Subject: Ultrapure water for small laboratories

Hello,

We supply hospital and university laboratories. Many use too little pure water to justify a central plant, and carrying it in bottles spoils it. We'd like you to design a benchtop ultrapure water purification system. It should turn tap water into Grade 2 water (ISO 3696), keep that in our separate 30 L tank, and polish it to Grade 1 as the user draws it. We expect to sell 500 a year as a mid-priced instrument.

The bench allows 360 mm of width, 600 mm of depth (hoses and mains lead may stand out behind) and 700 mm of height. Wall cupboards start 750 mm above the bench, and 300 mm is free on either side. Two people carry it in, so it should weigh no more than 30 kg before consumables and water.

Feed is 0.5 to 5 bar and 5 to 35 °C. Feed, drain and tank inlet use 6.35 mm tube. The tank's outlet has a shut-off cock and 9.53 mm tube; its level switch has a four-pin M12 plug. Mains is 100 to 240 V through a standard C13 lead, 150 W at most.

With feed at 25 °C, an empty tank should fill in four hours. Users want free or metered flow, at least 1.5 L/min, into vessels up to 300 mm tall that stand on the bench, typically a 1 L bottle 101 mm across and 225 mm high. They want to see conductivity and organic carbon. They wear gloves and wipe everything with 70% ethanol.

Laboratory staff replace the treatment cartridges themselves, without fetching tools and with no pull above 60 N. Mains parts must be reachable only with a tool, a leak must not run onto them, and IEC 61010-1 applies. Pure water must touch no brass or plain steel. Everything under pressure must hold three times its working pressure.

Regards,
Purchasing, laboratory equipment

**Design reasoning**

## What the bench and the water demand

Three things compete for 360 mm of width: a vessel at the front, cartridges that staff can reach, and mains electrics that water can't reach. The load cases are:

- Pressure: up to 5 bar at the feed, 3 bar in the polishing loop, and 9 bar at most at the membrane, where the boost pump's relief opens. Proof is three times each.
- Hands: 60 N on a cartridge. I take 100 N for someone lifting the cover over the mains.
- Power: two 30 W pumps, three 5 W valves and two 12 W lamp ballasts make 60 + 15 + 24 = 99 W.

## Where the cartridges come out

| Choice | Options | Outcome |
|---|---|---|
| Cartridge access | top, front, left side | Side. A resin module is 342 mm tall; lifted over a 552 mm cabinet it would reach 894 mm, into the cupboards. The vessel's recess takes the front. |
| Resin housing | one wide can, two joined cylinders | Two. Water goes down one and up the other, so both ports are on top and the bed is 2 x 279 = 558 mm long. One can of that height halves the path and needs a riser. |
| Module connection | self-closing couplings, push-in tubes | Push-in. Couplings put springs and more seals into the purest water. The price is some dripping at a change. |
| Front cover | formed sheet, injection moulding, casting | Casting. Sheet would thin in the pillars, which are about 10 mm wide at the front. A large injection tool is hard to earn back at 500 a year. |

A steel partition splits the cabinet. Cartridges lie to its left behind a magnetic door; pumps, valves, membrane and lamps lie to its right. Each module is 164 mm long, so two take 328 of the 344 mm between the chassis walls. The pre-filters hang nearer the door.

A shelf 468 mm above the bench carries the supply, ballasts and controller, above the plumbing. Electronics beside the pumps would save height, but would put the mains level with the joints. Only the outlet line rises higher, in the control pod, where the circuits are low-voltage.

## Two passes through the water circuit

Feed passes a strainer, inlet valve, two pre-filters and a low-pressure switch. The boost pump drives a bought 1812 reverse osmosis element. Permeate passes the deionising module, a 254 nm lamp and a conductivity cell on its way to the tank.

The loop pump sends tank water past a 185 nm lamp, a cell, the polishing module and a third cell, and back to the tank. The rise at the cell after the lamp, between lamp off and lamp on, gives organic carbon. A key shuts the return valve and opens the dispense valve; a flow meter counts the volume. The ultrafilter is the last thing in the path, screwed into the outlet.

## Resin modules that a hand can change

The cylinders are PP, with a 3.5 mm wall and 1 degree of draft. At 3 bar the hoop stress is 0.3 x 35.5 / 3.5 = 3.0 MPa, and 9.1 MPa at proof. The flat ends are harder pressed, so a grid of ribs 16 mm high backs them, and each cylinder is welded to its own rim. Porous discs keep in 1.9 L of resin.

A rail on the lid enters a slot in the partition 17 mm before the two tubes reach their fittings, so the module is guided when they meet. A stainless fork, kept on the polishing module, presses both collets at once. I estimate the pull at 2 x 18 N for the tubes and 9 N for drag on the stand, 45 N in all.

## Lamps kept away from plastic

Each lamp stands in a quartz sleeve inside a 316 tube, 38 x 1.5 mm, with a water gap of (35 - 23) / 2 = 6 mm. Steel elbows stop the light before the plastic tubes. Water rises through both chambers and carries the air out. The gland nut closes an O-ring squeezed from 3 to 2.5 mm, or 17%. Lamps draw up through holes in the shelf.

## The vessel, the outlet and the pod

The recess has a 180 mm radius and is open to the bench. A 101 mm bottle centred under the outlet clears its back by 22 mm. The clear bell round the outlet ends 353 mm above the bench and pulls off.

The keypad leans back 22.5 degrees. One foil covers eight 17 mm keys and is stuck down round the display glass, so ethanol finds no gap there.

## Materials and processes at 500 a year

| Pieces | Material | Process and what it asks |
|---|---|---|
| Chassis, cover bracket, pod back | steel DC01, 1.5 mm | laser, bending, powder coat; one bend radius, pressed-in nuts |
| Front cover | cast polyurethane | cast between tool halves, painted; draft, 3 mm wall |
| Body cover; door | ABS V0; ABS | laser-cut sheet, bent hot; curves in one direction |
| Door batten | ABS | sawn strip; one section |
| Pod shell | ABS | injection moulded; even wall, draft |
| Keypad | PET | embossed and cut; low, sloped keys |
| Module body, lid, foot | PP | moulded, hot-plate welded; 1.5 mm of melt allowance at each end of the body |
| Outlet socket, cell bodies | PP | milled; stock drills and room for taps |
| Ultrafilter shell and cap, bell | PC | moulded; shell and cap joined ultrasonically |
| Sealing ring | silicone | cut from sheet |
| UV tube, floor, neck, ports | stainless steel 316 | sawn, bent or turned, then TIG welded; spigots that locate |
| Gland nut; sleeve cradle | PVDF; PTFE | turned |
| Quartz sleeve | quartz glass | closed in the flame, annealed |
| Release fork | stainless steel 316 | laser, two bends, passivated |
| Key board, controller | FR4 | etched and populated |

Pumps, valves, switches, lamps, ballasts, membrane, pre-filters and heads, display, supply, tube and fittings are bought.

## Building it from the open chassis outward

1. Press nuts into the sheet pieces; weld the chassis and coat it; weld the chambers and modules.
2. Fit feet and wall fittings, then valves, cells, pumps, UV chambers and membrane.
3. Fit and wire the electrics. Push in the tubes while the sides are open.
4. Fit the front cover and pod back over the outlet tube's end, then the socket and pod.
5. Test for leaks and electrical safety; screw on the body cover.
6. On site, fit modules, fork, pre-filters, door, ultrafilter and bell.

## Check against the brief

The model that follows gives staff no way to change the reverse osmosis element, and I won't release it before the question below is answered.

| Target | Verdict |
|---|---|
| 360 x 600 x 700 mm | Met: 323 x 536 x 612 mm, over the cover's screw heads |
| 300 mm free on either side | Met: a module is 124 mm deep with its rail, so it comes right out |
| 30 kg without consumables | To be tested: estimated at 26 kg |
| Tank full in 4 h at 25 °C | To be tested: the element is rated 12 L/h, so 30 / 12 = 2.5 h |
| 1.5 L/min, free or metered | To be tested; the pump is rated 4 L/min |
| 300 mm vessels, 1 L bottle | Met: 353 mm under the bell, 22 mm behind the bottle |
| Grade 2, Grade 1, organic carbon reading | To be tested |
| Feed 0.5 to 5 bar, 5 to 35 °C | To be tested; at 0.5 bar I estimate 0.26 bar at a switch that trips at 0.1 |
| Feed, tank, drain and mains connections | Met: 6.35 mm push-in for feed, drain and tank inlet, 9.53 mm for the tank's outlet, a four-pin M12 socket, and a C14 inlet for the C13 lead with a 100 to 240 V supply |
| Cartridges: no fetched tools, 60 N | Resin modules, pre-filters and ultrafilter: to be tested, estimated at 45 N at most. Missed for the reverse osmosis element, which lies behind the screwed cover. Question to the buyer: may a technician change it? For staff, the right side would need a door of its own, apart from the cover over the mains, and with a switch that cuts the 24 V to lamps, pumps and valves. The element can't be drawn up under the shelf, so its housing would also have to come out and open by hand |
| Mains behind a tool, IEC 61010-1 | Screws hold the cover, and an interlock cuts the 24 V when it is off. To be tested with the 100 N, above all at the left rear: the cover's bracket runs along the shelf to 28 mm from the edge's end, since one that stopped short of the filter heads would leave 170 mm free to be lifted |
| Leak kept off the mains | Met for drips: the shelf lies above every joint but the outlet's, and the front wall keeps that one out; spray to be tested |
| 150 W | To be tested: 99 W of loads, or 117 W at 85% supply efficiency |
| No brass or plain steel in pure water | Met for the pieces drawn: plastic, rubber, quartz and stainless steel. Not shown for the metal inside the bought loop pump, valves, check valves, flow meter and high-pressure switch, which I must specify as stainless steel |
| Three times working pressure | To be tested. The modules' worst corner is estimated at 23 MPa, against about 30 at which PP yields at 23 °C and less at 35 °C, where the proof must be run; a rating of 10 bar alone would leave the membrane housing's proof open, so I specify one that its maker proves at 3 x 9 = 27 bar. The 5 mm wall I've drawn would then carry 2.7 x 27.5 / 5 = 15 MPa, but the bought one may be bigger and dearer. The boost pump, tubes, fittings and restrictor on that 9 bar line need the same proof, which I haven't specified yet |
| Gloves and ethanol | The 17 mm keys are to be tried with gloves. Ethanol is to be tested on the clear PC parts, and on the ABS, which alcohol can crack where bends or screws stress it |
| Mid-priced | Not costed |

Some weak spots stay open. There is no drip tray or leak sensor in the model yet; before release the base needs a sensor that cuts the 24 V. The module connections don't close themselves: staff must switch off and shut the tank's cock first. Someone will forget, so a switch behind the door cuts the 24 V as the cover's does, which stops the pumps and shuts the inlet valve. The tank could still drain through the loop pump, so the check valve after it opens only at 0.3 bar, the pressure of 3 m of water; what pressure then stays in the cartridges, and what runs back from the tank's inlet, has to be tested. The deionising module comes out only after both pre-filters. The bell is open below, so it shields the outlet but doesn't seal it. Changing a lamp or the reverse osmosis element means unscrewing the body cover.

design.py (build123d, millimetres) builds the pieces and their assembly, and ends with product, the parts list, where each made piece names the folder of its shop programs. Its other words: bodies: what moves as one, the first standing still; joins: how the copies of a body hold; joints: a tree, each at 0 in the pose drawn; after: joints that move first; holds_by: the pair that keeps a setting, or hand, or load; loose: taken away before the rest moves; flexible: thin and springy; stops: copies that meet at the end of a range; cables: drawn only; order: each copy with the way it comes from, and how far; show: about six seconds of the product at work; comes_out: pulls right out; tube: a soft hose that may be pinched shut; prop: only held or worked on; bends: pressed aside as the other moves; in_place: wound, tied or threaded where it sits; yearly: how many are made in a year; spec: the ratings, loads, sizes and flows of such a product; lead: screwed in along its way; fills: oil, gas, sand, potting or vacuum in a vessel, not drawn. Part 1 of 3:

FILE: design.py
"""Benchtop ultrapure water system: cabinet, control pod, water circuit and electrics."""
from functools import cache
from math import cos, radians, sin, tan

from build123d import *


# Cabinet: upright sides that bow in to the door's seam, then lean
HALF, DEPTH, SKIRT, TOP, EDGE_R = 160, 490, 5, 552, 7
BOW_R, LEAN, SEAM_Y, SEAM_Z, SEAM = 1650, 7, 130, 469, 1
KNEE_Z = SEAM_Z - BOW_R * sin(radians(LEAN))
WALL, FORM_DRAFT = 3, 1.2
FACE_Z, FACE_R, FACE_LEAN, BROW_R, CROWN_Y, CROWN_R = 230, 1200, 14.8, 25, 108, 60
RECESS, RECESS_R, NOTCH_HALF, NOTCH_Y, NOTCH_Z, NOTCH_R = 77, 180, 79, 84, 463, 3

# Pod and keypad
POD_HALF, POD_Y, POD_Z, POD_TOP, POD_R, POD_EDGE = 77.5, 83, 468.5, 612, 11, 4
POD_FACE = [(-34, 466), (-9, 545), (30, 615)]
POD_WALL, MOULD_DRAFT, POD_BOSSES, BOSS_D, BOSS_DEPTH = 2.5, 1, [(x, 598.5) for x in (-60, 60)], 7.5, 13
PAD_W, PAD_H, PAD_TILT, PAD_SLOPE, WINDOW, WINDOW_R = 130, 136, 22.5, 18, (73, 55), 1.5
KEY_D, KEY_RISE = 17, 0.8
KEY_TRAVEL, FOIL, BOARD, GLASS_LAP = 0.3, 0.3, 1.6, 3
KEYS = [(x, 1 + 21 * row) for x in (-51.5, 51.5) for row in (1, 0, -1)] + [(x, -41.5) for x in (-18.5, 18.5)]
PAD = Plane((0, -1.5, 541.5), x_dir=(1, 0, 0), z_dir=(0, -cos(radians(PAD_TILT)), sin(radians(PAD_TILT))))

# Ultrafilter and bell
FILTER_Y, FILTER_D, FILTER_WALL, COLLAR_D, SPIGOT_D, BELL_D = 4, 28, 2.2, 16, 13.3, 54
SHOULDER_Z, CAP_Z, CAP_H, NECK_Z, SPIGOT_Z, BELL_Z = 460, 418, 10, 404, 388, 353
FIBRE_TOP, BELL_GRIP = 451, 12
BELL_BORE, BELL_RING, GROOVE_Z, GROOVE = 13.5, (11, 1.5), 400.7, 2
RING, RING_SET, RING_D, FILTER_THREAD, FILTER_NECK = 2, 1.6, (6.4, 10.2), 9, 14
SHOULDER, TONGUE, DIRECTOR = 2, 1.2, 0.35
VENT_R, VENT_Z, VENT_TURN, VENT_THREAD, VENT_DEPTH, VENT_SET = 13.3, 455, 75, (3, 0.5), 6, 0.8

# Standard faces: push-in tube, ISO 228 threads G1/8 and G1/4 (diameter, pitch), screws in sheet
TUBE, BORE, TUBE_R = QUARTER = 6.35, 4.3, 26  # 1/4 inch PE tube bears a radius of 25
WIDE = 9.53, 6.35, 40  # 3/8 inch, for the loop pump's suction
GRIP, STRAIGHT, LINK_GAP = 15, 10, 8  # STRAIGHT: the least between a collet and a bend
LEAD = STRAIGHT + TUBE_R
G18, G18_DRILL, G18_DEPTH, G14, G14_DRILL, G14_DEPTH = (9.73, 0.907), 8.8, 11.5, (13.16, 1.337), 11.8, 13.5  # the depths take in 3 pitches of the tap's lead
PILOT, CLEAR_3, CLEAR_4, COVER_HOLE, GROMMET_HOLE, LAMP_HOLE = 2.7, 3.8, 4.5, 5.5, 20, 28
COVER_WASHER = (12, 1, 4.3)
CLINCH_3, CLINCH_4, POD_STANDOFF, WASHER = (3, 4.2, 6.3, 1.5), (4, 5.4, 7.9, 2), (7.1, 8), 0.5  # clinch nuts: thread, hole, body, height

# Collet and O-ring in the outer port of each 1/4 inch bulkhead union; depths count from the collet's face
COLLET_FLANGE, COLLET_D, COLLET_BORE, COLLET_L, COLLET_TRAVEL = (10, 1), 8, 6.5, 8, 1
COLLET_HEAD, COLLET_TAPER, COLLET_SLIT, COLLET_MOUTH = 9, 20, (1, 6), 0.5
TEETH_D, TEETH_DEPTH, TEETH_RAMP = 5.95, 7, 25
PORT_THROAT, PORT_SEAT, PORT_CORD = 8.2, (9.5, 11.5), 2
PORT_RING = PORT_SEAT[0] - 2 * PORT_CORD, PORT_CORD  # a 6 x 2 O-ring, closed down by its seat

# Chassis
SHEET, BEND, LIP, SHORT_LIP, CORNER, PLAY = 1.5, 3, 17, 10, 6, 0.5  # BEND: outside radius
BASE_Z, SHELF_Z, FRONT_Y, REAR_Y, PART_X = 10, 468, 131, 478, 20
FLOOR, DECK, WET_X = BASE_Z + SHEET, SHELF_Z + SHEET, PART_X + SHEET
INNER, Y0, Y1 = HALF - WALL, FRONT_Y + SHEET, REAR_Y - SHEET
MAGNET, MAGNET_LEAN, RIM_Z, BATTEN, BATTEN_RAMP, BATTEN_BEVEL = 3, 6.5, BASE_Z + BEND + LIP, (9, 17), (5.5, 12), 20
STRIP, STRIP_Z = (250, SHORT_LIP, 3), TOP - WALL - 2
FIX_Y, LOW_FIX_Z, HIGH_FIX = (180, 430), BASE_Z + 12, 12
SKIRT_BRACKET, SKIRT_Y, SKIRT_FIX = (22, 302), 311, [(-13, y) for y in (-126, 126)]
VENTS = [(65, 515), (98, 430), (98, 65)]  # for the supply, and above and behind the pumps
FEET = [(x, y) for x in (-125, 125) for y in (152, 457)]
TOE_FIX = [(x, 20) for x in (-100, 100)]
POD_FIX = [(x, z) for x in (-30, 30) for z in (492, 522)]
BRACKET, BRACKET_Z, RIBBON_Z, STAND, STAND_X = (90, 56), 510, 524, (136, 20), -65
POD_SCREWS = [(x, 30) for x in (-50, 50)]
LEG_Z = POD_Z + POD_WALL + (POD_Y - POD_SCREWS[0][1]) * tan(radians(MOULD_DRAFT)) + POD_STANDOFF[1] + 0.03  # top of the pod's steel leg
SOCKET, SOCKET_PORT, SOCKET_FIX = (40, 36, 28), 20, [(x, 10) for x in (-14, 14)]
SOCKET_BACK, SOCKET_PILOT = SOCKET[1] - 12, 13
SOCKET_BORES = (G14_DRILL, FILTER_NECK + RING_SET), (5, SOCKET_PORT + 3), (G18_DRILL, G18_DEPTH + 2), (4.5, SOCKET_BACK)  # diameter and depth of seat, riser, port, channel

# Resin modules and pre-filters
MODULE_X, MODULE_Y, TWIN, CAN_R, CAN_H, CAN_WALL = -32, (221, 389), 84, 39, 292, 3.5
PLATE_R, PLATE, RIB_H, RIB, RIB_PITCH, RIM, CHANNEL = 40, 3, 16, 2.2, 12, 6, 6
DISC_D, DISC, DISC_SUNK, DISC_PLAY, MELT, BEAD = (72, 60), 3, 3.5, 0.2, 1.5, 1.2  # MELT: what each hot-plate weld uses up
DISC_SEAT = [d - 0.4 for d in DISC_D]  # the tapered seats grip the discs, so that no bead gets past
RAIL_W, RAIL_IN, RAIL_NOSE = 24, 32, (7, 14)  # RAIL_IN: how far it enters the partition; RAIL_NOSE: its taper, a side and along
CAN_Z = FLOOR + STAND[1] + RIB_H + PLATE + RIM
LID_Z, LEDGE_Z = CAN_Z + CAN_H + RIM, CAN_H - DISC_SUNK - DISC
CONNECTOR, ELBOW_RISE, ELBOW_REACH = 18, 10, 17
PORT_Z = LID_Z + PLATE + RIB_H + CONNECTOR + ELBOW_RISE
PORT_Y = [y + side * TWIN / 2 for y in MODULE_Y for side in (-1, 1)]
HEAD_X, HEAD_Y, HEAD_H, HEAD_HALF, HEAD_PORT, HEAD_FIX = -109, (337, 405), 48, 30, 32, 17
LUG_Z, LUG_H, LUG_ARC, LUG_R, LUG_LEAD, NECK_SEAL, STEM_SEAL = 7, 5, 40, 18, 12, 14, 24
FORK, FORK_RISE, FORK_SLOT = (52, 24), 14, 7

# Wet side: rows of units on the partition, each in line with its rear port
STAND_OFF, UNIT_HALF, UNIT_FIX, UNIT_FOOT, CROSS, INLINE_HALF, LIFT = 15, 27, 16, 2.5, 20, 30, 2
BULKHEAD_OUT, BULKHEAD_IN, BULKHEAD_D, TANK_BULKHEAD_D = 8, 26, 16, 20
CELL, CELL_WELL, CELL_SINK, CELL_FIX = (44, 34, 35), 30, (6.5, 5), [(-12, -11), (12, 11)]
CELL_HALF = CELL[0] / 2 + CONNECTOR
ROW_X, ROW_Y = WET_X + STAND_OFF, REAR_Y - BULKHEAD_IN - LINK_GAP
FEED_Z, RETURN_Z, DISPENSE_Z, GRADE2_Z, OXIDISED_Z, SWITCH_Z, DRAIN_Z, TANK_Z = 440, 282, 226, 180, 112, 135, 85, 50
INLET_VALVE_Y, OXIDISED_Y, SWITCH_Y, CHECK_Z = 225, 250, 400, 250
PASS_HOLES = [(164, FEED_Z + 1.5), (458, 384)]
PUMP_X, PUMP_Y, PUMP_AXIS, PUMP_PORT, PUMP_INLET, PUMP_FOOT = 108, (365, 225), 45, (18, -43, 86), (42, -65, 61), 12
PUMP_FIX = [(x, y) for x in (-36, 36) for y in (-10, 50)]
RO_X, RO_Z, RO_D, RO_H, RO_PORT, RO_CLIPS, CLIP_FOOT = 108, 122, 60, 304, 24, (170, 398), 10
UV_X, UV_Z, UV_D, UV_WALL, UV_H, UV_PORTS, UV_CLIPS = (74, 124), 110, 38, 1.5, 230, (25, 215), (185, 344)
UV_TAB, UV_BOSS, UV_HOLE, UV_PORT_D, UV_SPIGOT, UV_THREAD, UV_ELBOW = 12, (16, 18), 14, 13.9, (34.7, 7), (32, 1.5), (20, 0, 12)
UV_NECK, NECK_STEP, NECK_RELIEF, NUT_D, NUT_H, NUT_DEPTH, NUT_RELIEF = 24, 10, (29.8, 3), 42, 23, 12, (32.4, 3)
SLEEVE_D, SLEEVE_H, SLEEVE_SEAT, SLEEVE_END, SEAL_SEAT, LAMP_D = 23, 250, 23.6, NUT_DEPTH + 5, (28, 4), 19.3
NUT_FLATS, CRADLE, PLUG_D, PLUG_H = (32, 8), (34.4, 12, 17), 19.6, 22
RO_Y, UV_Y = Y1 - CLIP_FOOT - RO_D / 2, Y0 + CLIP_FOOT + UV_D / 2

# Electrics on the shelf
CONTROLLER, CONTROLLER_AT, STANDOFF = (150, 100), (-20, 205), 10
BOARD_FIX = [(x, side * y) for x, y in ((-70, 45), (0, 33), (70, 45)) for side in (-1, 1)]
LOAD_PLUGS, SENSOR_PLUGS = ([(16 * k - 56, y) for k in range(8)] for y in (42, -42))
RIBBON_PLUG, POD_PLUG, DISPLAY_PLUG = (67, -8), (0, 48), (-34, 53)
INTERLOCK, INTERLOCK_X, INTERLOCK_FIX, OVERTRAVEL = (28, 12, 20), 115, [(x, 0, -16) for x in (-8, 8)], 1.5
DOOR_SWITCH_LEAN, DOOR_PLUG, DOOR_HOLE, CABLE_HOLE = 5, (-67, -20), (-107, 152), 10  # the cable fills its grommet, so that no finger gets from the cartridges to the mains
SUPPLY, SUPPLY_AT, BALLAST, BALLAST_AT, EAR = (97, 159, 30), (65, 375), (30, 80, 22), [(-55, 345), (-15, 345)], 6
SHELF_HOLES, LAMP_HOLES, EARTH_AT = [(110, 250), (72, 262)], [(x, UV_Y) for x in UV_X], (-70, 440)
INLET, INLET_X, SIGNAL_X, SIGNAL_D, PANEL_Z = (47.5, 27.5), -30, (-85, -113), 12, 510

UP = (Align.CENTER, Align.CENTER, Align.MIN)
X, Y, Z = Vector(1, 0, 0), Vector(0, 1, 0), Vector(0, 0, 1)
CUT = Mode.SUBTRACT


# ---- Features that many pieces share

def rod(start, way, d, length, mode=Mode.ADD):
    add(Solid.make_cylinder(d / 2, length, Plane(start, z_dir=way)), mode=mode)


def bore(start, way, d, depth):
    rod(start, way, d, depth, CUT)


def holes(places, d):
    with Locations(*places):
        Circle(d / 2, mode=CUT)


def push_in(mouth, way, depth, size=QUARTER):
    """A push-in socket for that size of tube, and the waterway behind it."""
    bore(mouth, way, size[0], GRIP)
    bore(mouth, way, size[1], depth)


def turned(*profile):
    with BuildPart() as part:
        with BuildSketch(Plane.XZ):
            Polygon(*profile, align=None)
        revolve(axis=Axis.Z)
    return part.part


def flange(start, end, length=LIP, angle=90):
    """A bent edge on a plate that lies on z = 0, to the left of start-end; a positive angle folds up."""
    start, end = Vector(start), Vector(end)
    edge = Face(Wire.make_polygon([start, end, end + Z * SHEET, start + Z * SHEET]))
    hinge = Axis(start + Z * BEND, start - end) if angle > 0 else Axis(start + Z * (SHEET - BEND), end - start)
    way = (end - start).normalized().cross(Z).rotate(hinge.located(Pos(-hinge.position)), abs(angle))
    add([Solid.revolve(edge, abs(angle), hinge), Solid.extrude(edge.rotate(hinge, abs(angle)), way * length)])


def lip(start, end, angle=90):
    """A short flange between two reliefs, with its outside on the line start-end."""
    start, end = Vector(start), Vector(end)
    edge = Plane((start + end) / 2, x_dir=end - start, z_dir=Z)
    with Locations(edge):
        Box((end - start).length + 2 * SHEET, 2 * BEND, SHEET, align=UP, mode=CUT)
    flange(start + edge.y_dir * BEND, end + edge.y_dir * BEND, SHORT_LIP, angle)


def strip(path, thickness):
    """The section of a bent sheet that lies to the left of its path."""
    with BuildSketch() as section:
        with BuildLine():
            add(path)
            offset(amount=thickness, side=Side.LEFT)
        make_face()
    return section.sketch


def on_side(angle, inset=0, further=0):
    """The place on the right side's bow at that angle, or further up its tangent; z points outward."""
    out = Vector(cos(radians(angle)), 0, sin(radians(angle)))
    return Plane(Vector(HALF - BOW_R, 0, KNEE_Z) + out * (BOW_R - inset) + out.cross(Y) * further, x_dir=Y, z_dir=out)


def outline(inset=0, top=TOP, bottom=SKIRT):
    """The cabinet seen from the front."""
    with BuildSketch() as section:
        with BuildLine():
            side = Polyline((0, bottom + inset), (HALF - inset, bottom + inset), (HALF - inset, KNEE_Z))
            bow = JernArc(side @ 1, (0, 1), BOW_R - inset, LEAN)
            lean = PolarLine(bow @ 1, top - inset - (bow @ 1).Y, 90 + LEAN, length_mode=LengthMode.VERTICAL)
            Line(lean @ 1, (0, top - inset))
            mirror(about=Plane.YZ)
        make_face()
    return section.sketch


def wall_outline(bottom):
    with BuildSketch() as section:
        add(outline(WALL + PLAY, bottom=bottom - WALL - PLAY))
        fillet(section.vertices().group_by(Axis.Y)[-1], EDGE_R - WALL)
    return section.sketch


def creases(part):
    """The outside edges at which faces meet at an angle."""
    def sharp(edge):
        first, second = (face.normal_at(edge @ 0.5) for face in part.faces() if edge in face.edges())
        return first.get_angle(second) > 5
    return [edge for edge in part.edges() if (edge @ 0.5).Y < SEAM_Y - 1 and sharp(edge)]


# ---- Covers

@cache
def front_form(inset, back=SEAM_Y):
    """The solid inside the front cover's outer (0) or inner (WALL) face."""
    slope = tan(radians(FORM_DRAFT))
    with BuildPart() as form:
        for y in (back, -10):
            with BuildSketch(Plane.XZ.offset(-y)):
                add(outline(inset + (SEAM_Y - y) * slope, top=POD_TOP))
        loft(ruled=True)
        with BuildSketch(Plane.YZ) as profile:
            with BuildLine():
                face = Line((0, -20), (0, FACE_Z))
                bow = JernArc(face @ 1, face % 1, FACE_R, -FACE_LEAN)
                crown = Vector(CROWN_Y, TOP - (SEAM_Y - CROWN_Y) * slope)
                Polyline(bow @ 1, crown, (SEAM_Y + 10, TOP + 10 * slope), (SEAM_Y + 10, -20), face @ 0)
            make_face()
            fillet(profile.vertices().sort_by_distance(bow @ 1)[0], BROW_R)
            fillet(profile.vertices().sort_by_distance(crown)[0], CROWN_R)
            offset(amount=-inset)
        extrude(amount=2 * HALF, both=True, mode=Mode.INTERSECT)
        fillet([e for e in creases(form.part) if (e @ 0.5).Z > 20], EDGE_R - inset)
        with BuildPart(mode=CUT):  # the recess, under a brow with draft
            with Locations((0, RECESS - RECESS_R)):
                Cylinder(RECESS_R + inset, TOP, align=UP)
            split(bisect_by=Plane((0, 0, SEAM_Z + 1 + inset), z_dir=(0, slope, 1)), keep=Keep.BOTTOM)
        with BuildPart(mode=CUT) as notch:  # for the pod
            with BuildSketch(Plane.XZ.offset(-NOTCH_Y - inset)), Locations((0, NOTCH_Z - inset)):
                RectangleRounded(2 * (NOTCH_HALF + inset), PAD_H, NOTCH_R + 1 + inset, align=(Align.CENTER, Align.MIN))
            extrude(amount=NOTCH_Y, taper=-FORM_DRAFT)
            fillet(notch.faces().sort_by(Axis.Y)[-1].edges(), NOTCH_R + inset)
        fillet([e for e in creases(form.part) if e.is_interior == bool(inset)], WALL)
    return form.part


TOE = Pos(0, SEAM_Y, SKIRT) * Rot(X=180 - FORM_DRAFT)  # the front cover's underside
TOE_SCREWS = [TOE * Pos(*at) for at in TOE_FIX]
FRONT_HOLES = [(p.position, -Plane(p).z_dir, COVER_HOLE) for p in TOE_SCREWS] + [((x, NOTCH_Y, z), Y, COVER_HOLE) for x, z in POD_FIX] \
    + [((0, NOTCH_Y, z), Y, d) for z, d in ((LEG_Z + SOCKET_PORT, 12), (RIBBON_Z, GROMMET_HOLE + 4))]


@cache
def make_front_cover():
    """Cast between two tool halves, which keep the wall even out to the pillars' noses."""
    with BuildPart() as cover:
        add(front_form(0))
        add(front_form(WALL), mode=CUT)
        for at, way, d in FRONT_HOLES:
            bore(Vector(at) - way, way, d, WALL + 2)
    return cover.part


COVER_SCREWS = [Pos(0, y) * place.location for place in (Plane((HALF, 0, LOW_FIX_Z), z_dir=X), on_side(LEAN, 0, HIGH_FIX)) for y in FIX_Y]


@cache
def make_body_cover():
    """Top and right side, bent from one sheet; on the left it comes down to the door."""
    with BuildLine() as path:
        side = Line((HALF, SKIRT), (HALF, KNEE_Z))
        knee = JernArc(side @ 1, side % 1, BOW_R, LEAN) @ 1
        corner, end = knee + Vector(-tan(radians(LEAN)), 1) * (TOP - knee.Y), knee + Vector(-tan(radians(LEAN)), 1) * 1.5 * SEAM
        FilletPolyline(knee, corner, (-corner.X, corner.Y), (-end.X, end.Y), radius=EDGE_R)
    with BuildPart() as cover:
        with BuildSketch(Plane.XZ.offset(-DEPTH)):
            add(strip(path.line, WALL))
        extrude(amount=DEPTH - SEAM_Y - SEAM, dir=-Y)
        with Locations(*COVER_SCREWS):
            Hole(COVER_HOLE / 2, WALL + 1)
    return cover.part


@cache
def make_door():
    with BuildLine() as path:
        side = Line((HALF, SKIRT), (HALF, KNEE_Z))
        JernArc(side @ 1, side % 1, BOW_R, LEAN)
    with BuildPart() as door:
        with BuildSketch(Plane.XZ):
            add(strip(path.line, WALL))
        extrude(amount=DEPTH - SEAM_Y - SEAM, dir=Y)
    return door.part


BATTEN_L = Y1 - Y0 - 2
BATTEN_SECTION = [(0, 0), (BATTEN[0], 0), BATTEN, (BATTEN_RAMP[0], BATTEN[1]), (0, BATTEN[1] - BATTEN_RAMP[1])]


@cache
def make_door_batten():
    """Its ramp lifts the door from the bench onto the base's rim, and its ends centre it between the chassis walls"""
    with BuildPart() as batten:
        with BuildSketch(Plane.YZ):
            Polygon(*BATTEN_SECTION, align=None)
        extrude(amount=BATTEN_L / 2, both=True)
        for side in (-1, 1):
            split(bisect_by=Plane((side * BATTEN_L / 2, 0), z_dir=(side, 0, tan(radians(BATTEN_BEVEL)))), keep=Keep.BOTTOM)
    return batten.part


# ---- Chassis

def tray(x0, y0, x1, y1, angles=(90, 90, 90, 90), cutback=CORNER):
    """Four flanges on a plate, counted from its low edge."""
    corners = [Vector(x0, y0), Vector(x1, y0), Vector(x1, y1), Vector(x0, y1)]
    for start, end, angle in zip(corners, corners[1:] + corners[:1], angles):
        along = (end - start).normalized() * cutback
        flange(start + along, end - along, angle=angle)


def plate(x0, y0, x1, y1, mode=Mode.ADD):
    Polygon((x0, y0), (x1, y0), (x1, y1), (x0, y1), align=None, mode=mode)


def on_partition(y, z, flow):
    return Plane((WET_X, y, z), x_dir=flow, z_dir=X).location


def in_row(y, z, flow):
    return Plane((ROW_X, y, z), x_dir=flow, z_dir=X).location


def row(start, *halves):
    """The middles of units that follow each other toward the front, a link tube between each two."""
    return [start - 2 * sum(halves[:k]) - k * LINK_GAP - half for k, half in enumerate(halves)]


STRAINER_Y = ROW_Y - INLINE_HALF
JOIN_Y, RETURN_VALVE_Y, FORK_Y, GRADE1_Y = row(ROW_Y, CROSS, UNIT_HALF, CROSS, CELL_HALF)
DISPENSE_VALVE_Y, METER_Y = row(FORK_Y - LEAD, UNIT_HALF, UNIT_HALF)
GRADE2_Y, LIMIT_Y = row(JOIN_Y - LEAD, CELL_HALF, UNIT_HALF)
VALVES = [on_partition(INLET_VALVE_Y, FEED_Z, -Y), on_partition(RETURN_VALVE_Y, RETURN_Z, Y), on_partition(DISPENSE_VALVE_Y, DISPENSE_Z, -Y)]
CELLS = [on_partition(GRADE2_Y, GRADE2_Z, Y), on_partition(OXIDISED_Y, OXIDISED_Z, Y), on_partition(GRADE1_Y, RETURN_Z, Y)]  # Grade 2, oxidised, Grade 1
METER, SWITCH = on_partition(METER_Y, DISPENSE_Z, -Y), on_partition(SWITCH_Y, SWITCH_Z, -Y)
LIMIT = on_partition(LIMIT_Y, GRADE2_Z, Y)  # if the way to the tank is shut, this switch stops the pumps and closes the inlet valve
STRAINER = in_row(STRAINER_Y, FEED_Z, -Y)
RESTRICTORS = [in_row(STRAINER_Y, DRAIN_Z, Y), in_row(RETURN_VALVE_Y, RETURN_Z + CROSS + ELBOW_RISE, Y)]
CROSSES = [in_row(y, RETURN_Z, Y) for y in (FORK_Y, JOIN_Y)]
PUMPS = [Pos(PUMP_X, y, FLOOR) * Rot(Z=turn) for y, turn in zip(PUMP_Y, (0, 180))]  # boost, recirculation
CHECK_VALVES = [Plane(at, x_dir=Z, z_dir=X).location for at in ((RO_X, PORT_Y[2], CHECK_Z), (PUMPS[1] * Pos(PUMP_PORT)).position + Z * (LINK_GAP + INLINE_HALF))]
*REAR_PORTS, TANK_PORT = (Plane((ROW_X, REAR_Y, z), z_dir=Y).location for z in (FEED_Z, RETURN_Z, DRAIN_Z, TANK_Z))
BULKHEADS = REAR_PORTS + [Plane((PART_X, y, PORT_Z), z_dir=-X).location for y in PORT_Y]
HEADS = [Pos(HEAD_X, y, SHELF_Z - HEAD_H) * Rot(Z=90) for y in HEAD_Y]
UVS = [Pos(x, UV_Y, UV_Z) for x in UV_X]  # 185 nm, 254 nm
RO = Pos(RO_X, RO_Y, RO_Z)
UV_CLIP_AT = [Plane((x, Y0, z), x_dir=X, z_dir=Y).location for x in UV_X for z in UV_CLIPS]
RO_CLIP_AT = [Plane((RO_X, Y1, z), x_dir=X, z_dir=-Y).location for z in RO_CLIPS]
UNIT_SCREWS = [place * Pos(0, y, UNIT_FOOT) for place in (*VALVES, METER, SWITCH, LIMIT) for y in (-UNIT_FIX, UNIT_FIX)]
CELL_SCREWS = [place * Pos(*at, CELL[2] - CELL_SINK[1]) for place in CELLS for at in CELL_FIX]
PUMP_SCREWS = [place * Pos(*at, PUMP_FOOT) for place in PUMPS for at in PUMP_FIX]
HEAD_SCREWS = [place * Pos(0, y, HEAD_H + SHEET) for place in HEADS for y in (-HEAD_FIX, HEAD_FIX)]
EAR_SCREWS = [Pos(x, y + side * (size[1] / 2 + EAR), DECK + SHEET) for size, (x, y) in ((SUPPLY, SUPPLY_AT), *((BALLAST, at) for at in BALLAST_AT)) for side in (-1, 1)]
INTERLOCK_AT = Pos(INTERLOCK_X, Y1, TOP - WALL)
DOOR_SWITCH_AT = Pos(0, Y0) * Rot(Z=180) * on_side(DOOR_SWITCH_LEAN, WALL).location * Rot(Z=-90)  # on the front wall, square to the door
INTERLOCKS = [INTERLOCK_AT, DOOR_SWITCH_AT]
INTERLOCK_SCREWS = [place * Plane(Vector(at) + Y * SHEET, z_dir=Y).location for place in INTERLOCKS for at in INTERLOCK_FIX]
STANDOFFS = [Pos(*CONTROLLER_AT, SHELF_Z) * Pos(*at) for at in BOARD_FIX]


def bend_at(place, z):
    """The x of a bend's axis at that height, if the flange's outside lies in the plane."""
    return place.origin.X - (z - place.origin.Z) * place.z_dir.Z / place.z_dir.X - BEND / place.z_dir.X


SKIRT_AT = Pos(-bend_at(on_side(LEAN, WALL), DECK + BEND), SKIRT_Y, DECK) * Rot(Z=180)
SKIRT_SCREWS = [SKIRT_AT * Pos(*at, -SHEET) * Rot(X=180) for at in SKIRT_FIX]


def plan(places):
    return [(p.position.X, p.position.Y) for p in places]


@cache
def make_base():
    edges = (MAGNET + BEND - INNER, Y0 + BEND, INNER - BEND, Y1 - BEND)
    with BuildPart() as base:
        with BuildSketch():
            plate(*edges)
            holes(plan(PUMP_SCREWS), CLINCH_4[1])
        extrude(amount=SHEET)
        tray(*edges)
        for y in FIX_Y:
            bore((INNER, y, LOW_FIX_Z - BASE_Z), -X, CLINCH_4[1], SHEET)
    return base.part


@cache
def make_partition():
    """Seen from the wet side; its flanges fold toward the cartridge bay, all but the lowest."""
    edges = (Y0 + BEND, FLOOR + BEND, Y1 - BEND, SHELF_Z - BEND)
    with BuildPart() as partition:
        with BuildSketch():
            plate(*edges)
            holes([(p.position.Y, p.position.Z) for p in UNIT_SCREWS + CELL_SCREWS], CLINCH_3[1])
            holes([(y, PORT_Z) for y in PORT_Y], BULKHEAD_D + PLAY)
            holes(PASS_HOLES, GROMMET_HOLE)
            with Locations([(y, LID_Z + PLATE / 2) for y in MODULE_Y]):  # slots for the modules' rails
                Rectangle(RAIL_W + 2 * PLAY, PLATE + 2.5, mode=CUT)
        extrude(amount=SHEET)
        tray(*edges, angles=(90, -90, -90, -90), cutback=LIP + BEND)
    return partition.part


@cache
def make_shelf():
    """The left flange lies parallel to the door and takes its magnets; the right one takes the body cover."""
    edges = (-bend_at(on_side(MAGNET_LEAN, WALL + MAGNET), DECK - BEND), Y0 + BEND, bend_at(on_side(LEAN, WALL), SHELF_Z + BEND), Y1 - BEND)
    with BuildPart() as shelf:
        with BuildSketch():
            plate(*edges)
            holes(plan(HEAD_SCREWS), CLEAR_3)
            holes(plan(SKIRT_SCREWS), COVER_HOLE)
            holes(plan(EAR_SCREWS + STANDOFFS), CLINCH_3[1])
            holes(LAMP_HOLES + SHELF_HOLES, LAMP_HOLE)  # the lamps and the harness's plugs pass through these
            holes([EARTH_AT], 4)
            holes([DOOR_HOLE], CABLE_HOLE)
        extrude(amount=SHEET)
        tray(*edges, angles=(90, 90 + LEAN, 90, MAGNET_LEAN - 90))
        for place in COVER_SCREWS[2:]:
            bore(place.position - Z * SHELF_Z, -Plane(place).z_dir, CLINCH_4[1], WALL + SHEET + 1)
    return shelf.part


@cache
def make_cover_bracket():
    """Glued inside the body cover's left edge and screwed from under the shelf, so that no hand lifts the cover off the mains.

    Two holes clear the heads of the filter heads' screws
    """
    width, length = SKIRT_BRACKET
    with BuildPart() as bracket:
        with BuildSketch():
            plate(-width, -length / 2, 0, length / 2)
            holes(SKIRT_FIX, CLINCH_4[1])
            holes([(SKIRT_AT.position.X - x, SKIRT_Y - y) for x, y in plan(HEAD_SCREWS[1::2])], 9)
        extrude(amount=SHEET)
        flange((0, -length / 2), (0, length / 2), angle=90 + LEAN)
    return bracket.part


@cache
def make_front_wall():
    """Its foot reaches forward into the front cover. Its lip carries a seal, so that what runs into the covers' seam drains down in front."""
    foot = (TOE * Pos(0, 0, -WALL)).position.Z
    with BuildPart() as wall:
        with BuildSketch():
            add(wall_outline(foot + BEND))
            holes([(x, z) for x in UV_X for z in UV_CLIPS] + [(p.position.X, p.position.Z) for p in INTERLOCK_SCREWS[2:]], CLEAR_3)
            holes([(x, UV_Z - UV_TAB) for x in UV_X], CLINCH_4[1])
            holes([(ROW_X, DISPENSE_Z), (0, RIBBON_Z)], GROMMET_HOLE)
        extrude(amount=SHEET)
        lip((STRIP[0] / 2, STRIP_Z), (-STRIP[0] / 2, STRIP_Z), -90)
        flange((-125, foot + BEND), (125, foot + BEND), 30, 90 + FORM_DRAFT)
        for place in TOE_SCREWS:
            bore((place.position.X, place.position.Z, Y0 - place.position.Y), (0, 1, -tan(radians(FORM_DRAFT))), CLINCH_4[1], 2 * WALL)
    return wall.part


@cache
def make_rear_panel():
    with BuildPart() as panel:
        with BuildSketch():
            add(wall_outline(BASE_Z))
            holes([(ROW_X, p.position.Z) for p in REAR_PORTS], BULKHEAD_D + PLAY)
            holes([(ROW_X, TANK_Z)], TANK_BULKHEAD_D + PLAY)
            holes([(RO_X, z) for z in RO_CLIPS] + [(p.position.X, p.position.Z) for p in INTERLOCK_SCREWS[:2]], CLEAR_3)
            holes([(x, PANEL_Z) for x in SIGNAL_X], SIGNAL_D + 0.2)
            with Locations((INLET_X, PANEL_Z)):
                Rectangle(*INLET, mode=CUT)
            with Locations(*VENTS), GridLocations(11, 0, 7, 1):
                SlotOverall(40, 4, rotation=90, mode=CUT)
        extrude(amount=SHEET)
    return panel.part


def hat(width, height, length):
    """A hat section that stands on z = 0 and runs along y."""
    x, low, high = (width - SHEET) / 2, SHEET / 2, height - SHEET / 2
    with BuildLine() as middle:
        FilletPolyline((-x - LIP, low), (-x, low), (-x, high), (x, high), (x, low), (x + LIP, low), radius=BEND - SHEET / 2)
    with BuildPart() as section:
        with BuildSketch(Plane.XZ):
            add(strip(middle.wire().offset_2d(SHEET / 2, side=Side.RIGHT, closed=False), SHEET))
        extrude(amount=length / 2, both=True)
    return section.part


@cache
def make_module_stand():
    """It reaches to the door, so that a module stands on it all the way in."""
    return hat(*STAND, MODULE_Y[1] - MODULE_Y[0] + TWIN + 2 * PLATE_R)


@cache
def make_pod_bracket():
    height = FRONT_Y - NOTCH_Y - WALL
    with BuildPart() as bracket:
        add(hat(BRACKET[0], height, BRACKET[1]))
        with BuildSketch(Plane.XY.offset(height), mode=Mode.PRIVATE) as pattern:
            with Locations([(x, z - BRACKET_Z) for x, z in POD_FIX]):
                Circle(CLINCH_4[1] / 2)
            with Locations((0, 2)):
                SlotOverall(42, 18, rotation=90)
        extrude(pattern.sketch, amount=-SHEET, mode=CUT)
    return bracket.part


# ---- Pod

def pad_floor(depth, ahead):
    """The plane that far under the key board, drawn forward along the mould's pull."""
    return Plane(PAD.offset(-FOIL - BOARD - depth).origin - Y * ahead, PAD.x_dir, PAD.z_dir)


def pod_outline(inset):
    with BuildSketch() as section:
        plate(inset - POD_HALF, POD_Z + inset, POD_HALF - inset, POD_TOP - inset)
        fillet(section.vertices().group_by(Axis.Y)[-1], POD_R - inset)
        fillet(section.vertices().group_by(Axis.Y)[0], POD_EDGE + 3 - inset)
    return section.sketch


@cache
def pod_form(inset):
    """The solid inside the pod's outer (0) or inner (POD_WALL) face."""
    with BuildPart() as form:
        for y in (POD_Y, -45):
            with BuildSketch(Plane.XZ.offset(-y)):
                add(pod_outline(inset + (POD_Y - y) * tan(radians(MOULD_DRAFT))))
        loft(ruled=True)
        with BuildSketch(Plane.YZ):
            with BuildLine():
                face = ThreePointArc(*POD_FACE)
            with Locations(face.arc_center):
                Circle(face.radius - inset)
        extrude(amount=POD_HALF + 1, both=True, mode=Mode.INTERSECT)
        fillet(form.faces().sort_by(Axis.Y)[0].edges(), POD_EDGE - inset)
        for ahead in (0, 25):  # the keypad's recess, whose walls open along the draw
            with BuildSketch(pad_floor(inset, ahead)), Locations((0, 0.5)):
                Rectangle(PAD_W + 0.6 + 2 * inset + 2 * ahead * tan(radians(PAD_SLOPE)), PAD_H + 1.6 + 2 * inset + ahead / 12)
        loft(ruled=True, mode=CUT)
    return form.part


def pod_room():
    """The inside, less two ribbed bosses by which the shell's top is screwed to its back"""
    with BuildPart() as room:
        add(pod_form(POD_WALL))
        with BuildSketch(Plane.XZ.offset(SHEET - NOTCH_Y)), Locations(*POD_BOSSES):
            Circle(BOSS_D / 2)
            Rectangle(1, 13, align=(Align.CENTER, Align.MIN))
        extrude(amount=65, taper=-0.6 * MOULD_DRAFT, mode=CUT)
        for x, z in POD_BOSSES:
            rod((x, NOTCH_Y - SHEET, z), -Y, PILOT, BOSS_DEPTH)
    return room.part


def pod_opening():
    """The window behind the key board, which is stuck on the ledge round it and hides the bosses' cores"""
    with BuildPart() as opening:
        for ahead in (2, -5):
            with BuildSketch(pad_floor(0, ahead)):
                RectangleRounded(PAD_W - 20 + ahead / 5, PAD_H - 20 + ahead / 5, 6)
        loft(ruled=True)
        with BuildSketch(Plane.XZ.offset(SHEET - NOTCH_Y + BOSS_DEPTH)), Locations(*POD_BOSSES):
            Circle(2.4)
        extrude(amount=50, taper=-0.6 * MOULD_DRAFT)
    return opening.part


POD_HOLES = [((x, y, POD_Z), COVER_HOLE) for x, y in POD_SCREWS] + [((0, FILTER_Y, POD_Z), COLLAR_D + 4)]


@cache
def make_pod_shell():
    with BuildPart() as shell:
        add(pod_form(0))
        add([pod_room(), pod_opening()], mode=CUT)
        for at, d in POD_HOLES:
            bore(at, Z, d, 2 * POD_WALL)
    return shell.part


@cache
def make_pod_back():
    """Closes the pod, with three lips inside the shell; its leg carries the outlet socket, and the shell braces the leg"""
    low, side, top = LEG_Z - SHEET, POD_HALF - POD_WALL - PLAY, POD_TOP - POD_WALL - PLAY
    with BuildPart() as back:
        with BuildSketch():
            add(pod_outline(POD_WALL + PLAY))
            split(bisect_by=Plane((0, low + BEND), z_dir=Y))
            holes(POD_FIX + POD_BOSSES, CLEAR_4)
            holes([(0, LEG_Z + SOCKET_PORT)], 16)
            holes([(0, RIBBON_Z)], GROMMET_HOLE)
        extrude(amount=SHEET)
        lip((side, low + 12), (side, top - 12))
        lip((54, top), (-54, top))
        lip((-side, top - 12), (-side, low + 12))
        flange((-62, low + BEND), (62, low + BEND), NOTCH_Y - FILTER_Y + 14)
        for (x, y), d in (*((at, POD_STANDOFF[0]) for at in POD_SCREWS), *(((x, FILTER_Y + y), CLEAR_3) for x, y in SOCKET_FIX), ((0, FILTER_Y), COLLAR_D + 3)):
            bore((x, low, NOTCH_Y - y), Y, d, SHEET)
    return back.part


def keypad_blank(lap=0):
    with BuildSketch() as blank:
        RectangleRounded(PAD_W, PAD_H, 0.5)
        RectangleRounded(*(size + 2 * lap for size in WINDOW), WINDOW_R, mode=CUT)
    return blank.sketch


def embosses(inset):
    with BuildPart() as keys:
        with Locations([(x, y, FOIL - inset) for x, y in KEYS]):
            Cone(KEY_D / 2 - inset / 2, KEY_D / 2 - KEY_RISE - inset / 2, KEY_RISE, align=UP)
    return keys.part


@cache
def make_keypad():
    with BuildPart() as foil:
        extrude(keypad_blank(), FOIL)
        add(embosses(0))
        add(embosses(FOIL), mode=CUT)
    return foil.part


@cache
def make_key_board():
    with BuildPart() as board:
        extrude(keypad_blank(GLASS_LAP + 0.25), BOARD)
    return board.part


@cache
def make_key_switch():
    """A flat snap-dome switch under each emboss"""
    with BuildPart() as switch:
        Box(7.5, 7, KEY_RISE - KEY_TRAVEL - 0.05, align=UP)
        bore((0, 0, 0.05), Z, 5.1, KEY_RISE)
    return switch.part


@cache
def make_key_dome():
    return turned((0, 0.05 + KEY_TRAVEL), (2.5, 0.05 + KEY_TRAVEL), (2.5, KEY_RISE - 0.1), (1, KEY_RISE), (0, KEY_RISE))


@cache
def make_display():
    """Its frame is stuck behind the key board, and the foil is stuck down all round on its cover glass, which seals the face."""
    with BuildPart() as display:
        Box(*(size + 2 * GLASS_LAP + 7 for size in WINDOW), 3, align=(Align.CENTER, Align.CENTER, Align.MAX))
        with BuildSketch():
            RectangleRounded(*(size + 2 * GLASS_LAP for size in WINDOW), WINDOW_R)
        extrude(amount=BOARD)
    return display.part


@cache
def make_outlet_socket():
    """G1/4 below for the ultrafilter, G1/8 behind for the tube's connector"""
    with BuildPart() as socket:
        with Locations((0, SOCKET_BACK)):
            Box(*SOCKET, align=(Align.CENTER, Align.MAX, Align.MIN))
        for size in ((G14[0], G14_DEPTH), *SOCKET_BORES[:2]):
            bore((0, 0, 0), Z, *size)
        for size in ((G18[0], G18_DEPTH), *SOCKET_BORES[2:]):
            bore((0, SOCKET_BACK, SOCKET_PORT), -Y, *size)
        for at in SOCKET_FIX:
            bore(at, Z, PILOT, SOCKET_PILOT)
    return socket.part


# ---- Ultrafilter

RING_Z, SHELL_Z = LEG_Z + FILTER_NECK, CAP_Z + DIRECTOR
VENT = Rot(Z=VENT_TURN) * Plane((VENT_R, 0, VENT_Z), x_dir=Z, z_dir=X).location


def filter_shot():
    """The G1/4 neck carries the sealing ring on its nose, and the collar stops on the socket when the ring is squeezed by a fifth.

    A rib inside takes the vent's thread. A tongue enters the cap; its ridge is drawn before the ultrasonic weld melts it and shuts the seam
    """
    r, collar, thread, nose, pip = FILTER_D / 2, COLLAR_D / 2, G14[0] / 2, G14_DRILL / 2 - 0.2, RING_D[0] / 2
    root, tip = r - FILTER_WALL, CAP_Z - TONGUE
    ridge = [(root + step, tip + DIRECTOR * back) for step, back in ((1.05, 1), (0.85, 1), (0.55, 0), (0.45, 0), (0.15, 1), (0, 1))]
    with BuildPart() as shell:
        add(turned((pip - 1, RING_Z + 1.2), (pip, RING_Z + 1.2), (pip, RING_Z), (nose - 0.1, RING_Z), (nose, LEG_Z + FILTER_THREAD), (thread, LEG_Z + FILTER_THREAD - 0.8),
                   (thread, LEG_Z), (collar - 0.2, LEG_Z), (collar, SHOULDER_Z), (r - 1.4, SHOULDER_Z), (r - 0.4, SHOULDER_Z - 1), (r, SHELL_Z), (r - 1.1, SHELL_Z),
                   *ridge, (root - 0.4, SHOULDER_Z - SHOULDER - 0.6),
                   (root - 1, SHOULDER_Z - SHOULDER), (5.8, SHOULDER_Z - SHOULDER), (5.6, LEG_Z - 4), (3.2, LEG_Z - 2), (3, RING_Z - 2.5), (pip - 0.95, RING_Z - 1.5)))
        with BuildSketch(Plane.XY.offset(VENT_Z - 3).rotated((0, 0, VENT_TURN))):
            plate(VENT_R - VENT_DEPTH, -2.5, r - 1.5, 2.5)
        extrude(amount=SHOULDER_Z - VENT_Z + 2, taper=-MOULD_DRAFT)
        with Locations(VENT * Pos(-3.5)):  # a flat for the vent's washer
            Box(10, 8, 1, align=(Align.MIN, Align.CENTER, Align.MIN), mode=CUT)
    return shell.part


@cache
def make_filter_shell():
    with BuildPart() as shell:
        add(filter_shot())
        bore(VENT.position, -Plane(VENT).z_dir, VENT_THREAD[0], VENT_DEPTH + 1)
    return shell.part


def cap_shot():
    r, spigot, floor = FILTER_D / 2, SPIGOT_D / 2, CAP_Z - CAP_H
    return turned((r, CAP_Z), (r - 0.2, floor + 1), (r - 1.2, floor), (spigot + 2.5, floor - 1), (spigot, NECK_Z), (spigot - 0.3, SPIGOT_Z + 1), (spigot - 1, SPIGOT_Z),
                  (3.7, SPIGOT_Z), (4, NECK_Z), (spigot + 1.6, floor + 0.9), (r - 3.2, floor + 1.4), (r - 3.2, floor + 2),
                  (r - FILTER_WALL - 0.1, floor + 2), (r - FILTER_WALL, CAP_Z - TONGUE), (r - 1.1, CAP_Z - TONGUE), (r - 1.05, CAP_Z))


@cache
def make_filter_cap():
    """An O-ring in the spigot's groove grips the bell"""
    with BuildPart() as cap:
        add(cap_shot())
        with Locations((0, 0, GROOVE_Z)):
            add(make_round(FILTER_D, GROOVE, BELL_RING[0]), mode=CUT)
    return cap.part


@cache
def make_fibres():
    with BuildPart() as bundle:
        Cylinder(FILTER_D / 2 - FILTER_WALL - 0.15, CAP_H - 2, align=UP)
        for place in (Pos(), *PolarLocations(4, 6), *PolarLocations(8, 12)):
            rod(place.position, Z, 3.6, FIBRE_TOP - CAP_Z + CAP_H - 2)
            bore(place.position, Z, 2.6, FIBRE_TOP - CAP_Z + CAP_H - 2.5)
    return bundle.part


@cache
def make_bell():
    """Its neck is pushed over the O-ring, and goes on inside as a sleeve with the spigot's taper, which keeps it straight."""
    neck, r = BELL_BORE / 2, BELL_D / 2
    throat, end = (neck + 2, NECK_Z - 6.3), NECK_Z - BELL_GRIP
    with BuildPart() as bell:
        with BuildSketch(Plane.XZ):
            with BuildLine():
                FilletPolyline((neck + 1.6, NECK_Z - 3), (r - 1, BELL_Z + 27), (r, BELL_Z), radius=20)
                FilletPolyline(throat, (r - 2.4, BELL_Z + 26.4), (r - 1.4, BELL_Z), radius=18.6)
                Line((r, BELL_Z), (r - 1.4, BELL_Z))
                Polyline((neck + 1.6, NECK_Z - 3), (neck + 1.5, NECK_Z), (neck + 0.4, NECK_Z), (neck, NECK_Z - 0.6),
                         (neck - 0.25, end), (neck + 0.95, end), (neck + 1.1, throat[1]), throat)
            make_face()
        revolve(axis=Axis.Z)
    return bell.part


@cache
def make_vent_screw():
    """Behind the ultrafilter"""
    with BuildPart() as screw:
        Cylinder(3, 8, align=UP)
        rod((0, 0, 0), -Z, VENT_THREAD[0], VENT_DEPTH + 1)
        with Locations((VENT_THREAD[0] / 2, 0, -VENT_DEPTH - 1)):  # the air leaves along this groove
            Box(1, 0.8, VENT_DEPTH + 0.5, align=UP, mode=CUT)
    return screw.part


@cache
def make_sealing_ring():
    """Shut in at the bottom of the socket"""
    with BuildPart() as ring:
        Cylinder(RING_D[1] / 2, RING, align=UP)
        Hole(RING_D[0] / 2)
    return ring.part


# ---- Resin modules

TWINS = [(0, side * TWIN / 2) for side in (-1, 1)]


def can_r(z):
    return CAN_R - z * tan(radians(MOULD_DRAFT))


LOWER_LAND, UPPER_LAND = (DISC_D[0] / 2 + 0.2, PLATE_R - 0.2), (can_r(CAN_H) - CAN_WALL, can_r(CAN_H))  # inner and outer radius of the welds


def figure_eight(r):
    x, y = r * cos(radians(45)), TWIN / 2 - r * sin(radians(45))
    with BuildSketch() as shape:
        with BuildLine():
            for side in (-1, 1):
                end = ThreePointArc((side * x, side * y), (0, side * (TWIN / 2 + r)), (-side * x, side * y))
                TangentArc(end @ 1, (-side * x, -side * y), tangent=end % 1)
        make_face()
    return shape.sketch


def posts(d):
    """They back a disc, stand clear inside the ring-shaped hot plate, and don't reach the disc when the weld is at its stop."""
    for share, count in ((0.2, 6), (0.4, 10)):
        with Locations(*TWINS), PolarLocations(share * d, count):
            Cone(1.4, 1.2, RIM + DISC_SUNK - DISC_PLAY, align=UP)


@cache
def ribbed_plate(ported):
    """The end of a module: a plate that a grid of ribs stiffens against the pressure."""
    with BuildPart() as end:
        extrude(figure_eight(PLATE_R), PLATE)
        with BuildSketch(Plane.XY.offset(PLATE)):
            add(figure_eight(PLATE_R - 0.5))
        extrude(amount=RIB_H, taper=MOULD_DRAFT)
        with BuildSketch(-Plane.XY.offset(PLATE + RIB_H), mode=Mode.PRIVATE) as pockets:
            with GridLocations(RIB_PITCH, RIB_PITCH, 6, 13):
                Rectangle(RIB_PITCH - RIB, RIB_PITCH - RIB)
            add(figure_eight(PLATE_R - 0.5 - RIB), mode=Mode.INTERSECT)
            if ported:
                holes(TWINS, 16)
        extrude([pocket for pocket in pockets.sketch.faces() if pocket.area > 10], RIB_H, taper=0.6 * MOULD_DRAFT, mode=CUT)
    return end.part


@cache
def make_module_lid():
    """A rim in line with each cylinder's wall keeps the weld away from the plate's bending. The rail finds its slot before the tubes meet their fittings."""
    (inner, outer), half, tip = UPPER_LAND, RAIL_W / 2, PART_X + RAIL_IN - MODULE_X
    with BuildPart() as lid:
        add(ribbed_plate(True))
        with BuildSketch():
            Polygon((0, 0), (tip, 0), (tip, half - RAIL_NOSE[0]), (tip - RAIL_NOSE[1], half), (0, half), align=None)
            mirror(about=Plane.XZ)
        extrude(amount=PLATE)
        with Locations(*TWINS):
            add(turned((outer + 0.1, 0), (outer, -RIM), (inner, -RIM), (inner - 0.1, -2), (inner - 1, 0)))
        with Locations(Rot(X=180)):
            posts(DISC_D[1])
        for x, y in TWINS:  # G1/8
            bore((x, y, PLATE), Z, G18[0], RIB_H)
            bore((x, y, 0), Z, 5, PLATE)
    return lid.part


@cache
def make_module_foot():
    """Each cylinder is welded to a rim of its own; a narrow channel leads the water from one sump to the other."""
    inner, outer = LOWER_LAND
    with BuildPart() as foot:
        add(ribbed_plate(False), rotation=(180, 0, 0))
        with BuildSketch():
            with Locations(*TWINS):
                Circle(outer + 0.1)
            Rectangle(CHANNEL + 2 * CAN_WALL + 0.2, TWIN)
        extrude(amount=RIM, taper=MOULD_DRAFT)
        with Locations(*TWINS):
            add(turned((0, 0), (inner - 1.5, 0), (inner - 0.1, 2), (inner, RIM), (0, RIM)), mode=CUT)
        with BuildSketch(-Plane.XY.offset(RIM)):
            Rectangle(CHANNEL, TWIN)
        extrude(amount=RIM, taper=MOULD_DRAFT, mode=CUT)
        posts(DISC_D[0])
    return foot.part


@cache
def make_module_body(welded=True):
    """Two cylinders of mixed-bed resin, each between two porous discs that lie well back from the welds; the resin is not drawn, simplified

    It is moulded longer by MELT at each end. The welder's stops bring the module to its drawn height, and the melt rolls into a bead on both sides.
    """
    melt = 0 if welded else MELT
    (inner, outer), seat, top = LOWER_LAND, DISC_SUNK + DISC, CAN_H + melt
    with BuildPart() as body:
        with BuildSketch(Plane.XY.offset(DISC_SUNK)):  # the web between the cylinders
            add(figure_eight(PLATE_R))
            holes(TWINS, 2 * inner + 2)
        extrude(amount=PLATE)
        with BuildSketch(-Plane.XY.offset(DISC_SUNK)):  # the channel's walls
            Rectangle(CHANNEL + 2 * CAN_WALL + 0.1, TWIN - 2 * inner - 2)
        extrude(amount=DISC_SUNK + melt, taper=MOULD_DRAFT)
        with Locations(*TWINS):
            add(turned((inner, -melt), (outer, -melt), (outer + 0.1, DISC_SUNK), (outer, seat), (can_r(3 * seat), 3 * seat), (can_r(top), top), (UPPER_LAND[0], top),
                       (DISC_SEAT[1] / 2, LEDGE_Z), (DISC_D[1] / 2 - 1.5, LEDGE_Z), (DISC_D[1] / 2 - 1.4, LEDGE_Z - 1), (can_r(LEDGE_Z - 3) - CAN_WALL, LEDGE_Z - 3),
                       (can_r(seat) - CAN_WALL, seat), (DISC_SEAT[0] / 2, seat)))
            if welded:
                for (a, b), z, up in ((LOWER_LAND, 0, MELT), (UPPER_LAND, CAN_H, -MELT)):
                    add(turned((a - BEAD, z), (b + BEAD, z), (b + BEAD, z + up), ((a + b) / 2, z + 3.5 * up), (a - BEAD, z + up)))
        with BuildSketch(Plane.XY.offset(-melt)):
            Rectangle(CHANNEL, TWIN)
        extrude(amount=DISC_SUNK + melt, taper=MOULD_DRAFT, mode=CUT)
    return body.part

@cache
def make_release_fork():
    """The tool that presses both wall collets of a module at once. It is kept hanging over the first module's tubes, with its thumb tab on the lid."""
    (length, width), half = FORK, TWIN / 2 + 10
    with BuildPart() as fork:
        with BuildSketch():
            plate(-length, -width / 2, 0, width / 2)
            plate(-SHORT_LIP, -half, 0, half)
            fillet([v for v in vertices() if v.X == -SHORT_LIP], 3)
        extrude(amount=SHEET)
        flange((0, -half), (0, half), FORK_RISE + 5, -90)
        flange((-length, width / 2), (-length, -width / 2), FORK_RISE + ELBOW_RISE + CONNECTOR - SHEET, -90)
        with BuildSketch(Plane.YZ), Locations([(y, TUBE / 2 - FORK_RISE - 10) for _, y in TWINS]):
            SlotOverall(20, FORK_SLOT, rotation=90)
        extrude(amount=BEND, mode=CUT)
    return fork.part


# ---- UV chambers and conductivity cells

@cache
def make_uv_tube():
    with BuildPart() as tube:
        Cylinder(UV_D / 2, UV_H, align=UP)
        Hole(UV_D / 2 - UV_WALL)
        for z in UV_PORTS:
            bore((0, 0, z), Y, UV_HOLE, UV_D)
    return tube.part


@cache
def make_uv_floor():
    """The tube stands on it. Its tab is screwed to the front wall: that earths the chamber and takes the gland nut's torque."""
    edge = Y0 + BEND - UV_Y
    with BuildPart() as floor:
        with BuildSketch():
            Circle(UV_D / 2 + 2.5)
            plate(-8, edge, 8, 0)
        extrude(amount=SHEET)
        flange((-8, edge), (8, edge), angle=-90)
        bore((0, edge, SHEET - UV_TAB), -Y, CLEAR_4, BEND)
    return floor.part


NECK_BORE = [(SEAL_SEAT[0] / 2 + 0.3, UV_NECK), (SEAL_SEAT[0] / 2, UV_NECK - 0.5), (SEAL_SEAT[0] / 2, UV_NECK - SEAL_SEAT[1]),
             (SLEEVE_D / 2 + 0.5, UV_NECK - SEAL_SEAT[1]), (SLEEVE_D / 2 + 0.5, -UV_SPIGOT[1])]


@cache
def make_uv_neck():
    """Its spigot centres it in the tube and fills the room above the outlet."""
    r, relief, start, spigot = UV_THREAD[0] / 2, NECK_RELIEF[0] / 2, NECK_STEP + NECK_RELIEF[1], UV_SPIGOT[0] / 2
    return turned((r - 1, UV_NECK), (r, UV_NECK - 1), (r, start), (relief, start), (relief, NECK_STEP), (UV_D / 2, NECK_STEP), (UV_D / 2, 0),
                  (spigot, 0), (spigot, -UV_SPIGOT[1]), *NECK_BORE[::-1])


@cache
def make_uv_port():
    """A G1/8 socket, welded into the tube with its shoulder on the wall."""
    with BuildPart() as port:
        Cylinder(UV_PORT_D / 2, UV_WALL, align=UP)
        rod((0, 0, UV_WALL), Z, UV_BOSS[0], UV_BOSS[1] - UV_WALL)
        Hole(G18_DRILL / 2)
        bore((0, 0, UV_BOSS[1]), -Z, G18[0], G18_DEPTH)
    return port.part


@cache
def make_gland_nut():
    """Shuts the O-ring's seat, holds the sleeve down and carries the lamp."""
    with BuildPart() as nut:
        Cylinder(NUT_D / 2, NUT_H, align=UP)
        chamfer(nut.edges().filter_by(GeomType.CIRCLE), 1)
        bore((0, 0, 0), Z, UV_THREAD[0], NUT_DEPTH)
        bore((0, 0, NUT_DEPTH - NUT_RELIEF[1]), Z, *NUT_RELIEF)
        bore((0, 0, 0), Z, SLEEVE_SEAT, SLEEVE_END)
        bore((0, 0, 0), Z, LAMP_D, NUT_H)
        with Locations((0, 0, NUT_H - NUT_FLATS[1])), GridLocations(0, NUT_FLATS[0] + 10, 1, 2):  # spanner flats
            Box(NUT_D, 10, NUT_FLATS[1], align=UP, mode=CUT)
    return nut.part


@cache
def make_quartz_sleeve():
    with BuildPart() as sleeve:
        for r, mode in ((SLEEVE_D / 2, Mode.ADD), (SLEEVE_D / 2 - UV_WALL, CUT)):
            with BuildSketch(Plane.XZ) as section:
                plate(0, SLEEVE_D / 2, r, SLEEVE_H)
                with Locations((0, SLEEVE_D / 2)):
                    Circle(r)
                split(bisect_by=Plane.YZ)
            revolve(axis=Axis.Z, mode=mode)
    return sleeve.part


@cache
def make_sleeve_cradle():
    """It centres the sleeve's round end, and stops it before its rim can sink toward the O-ring."""
    return make_round(*CRADLE)
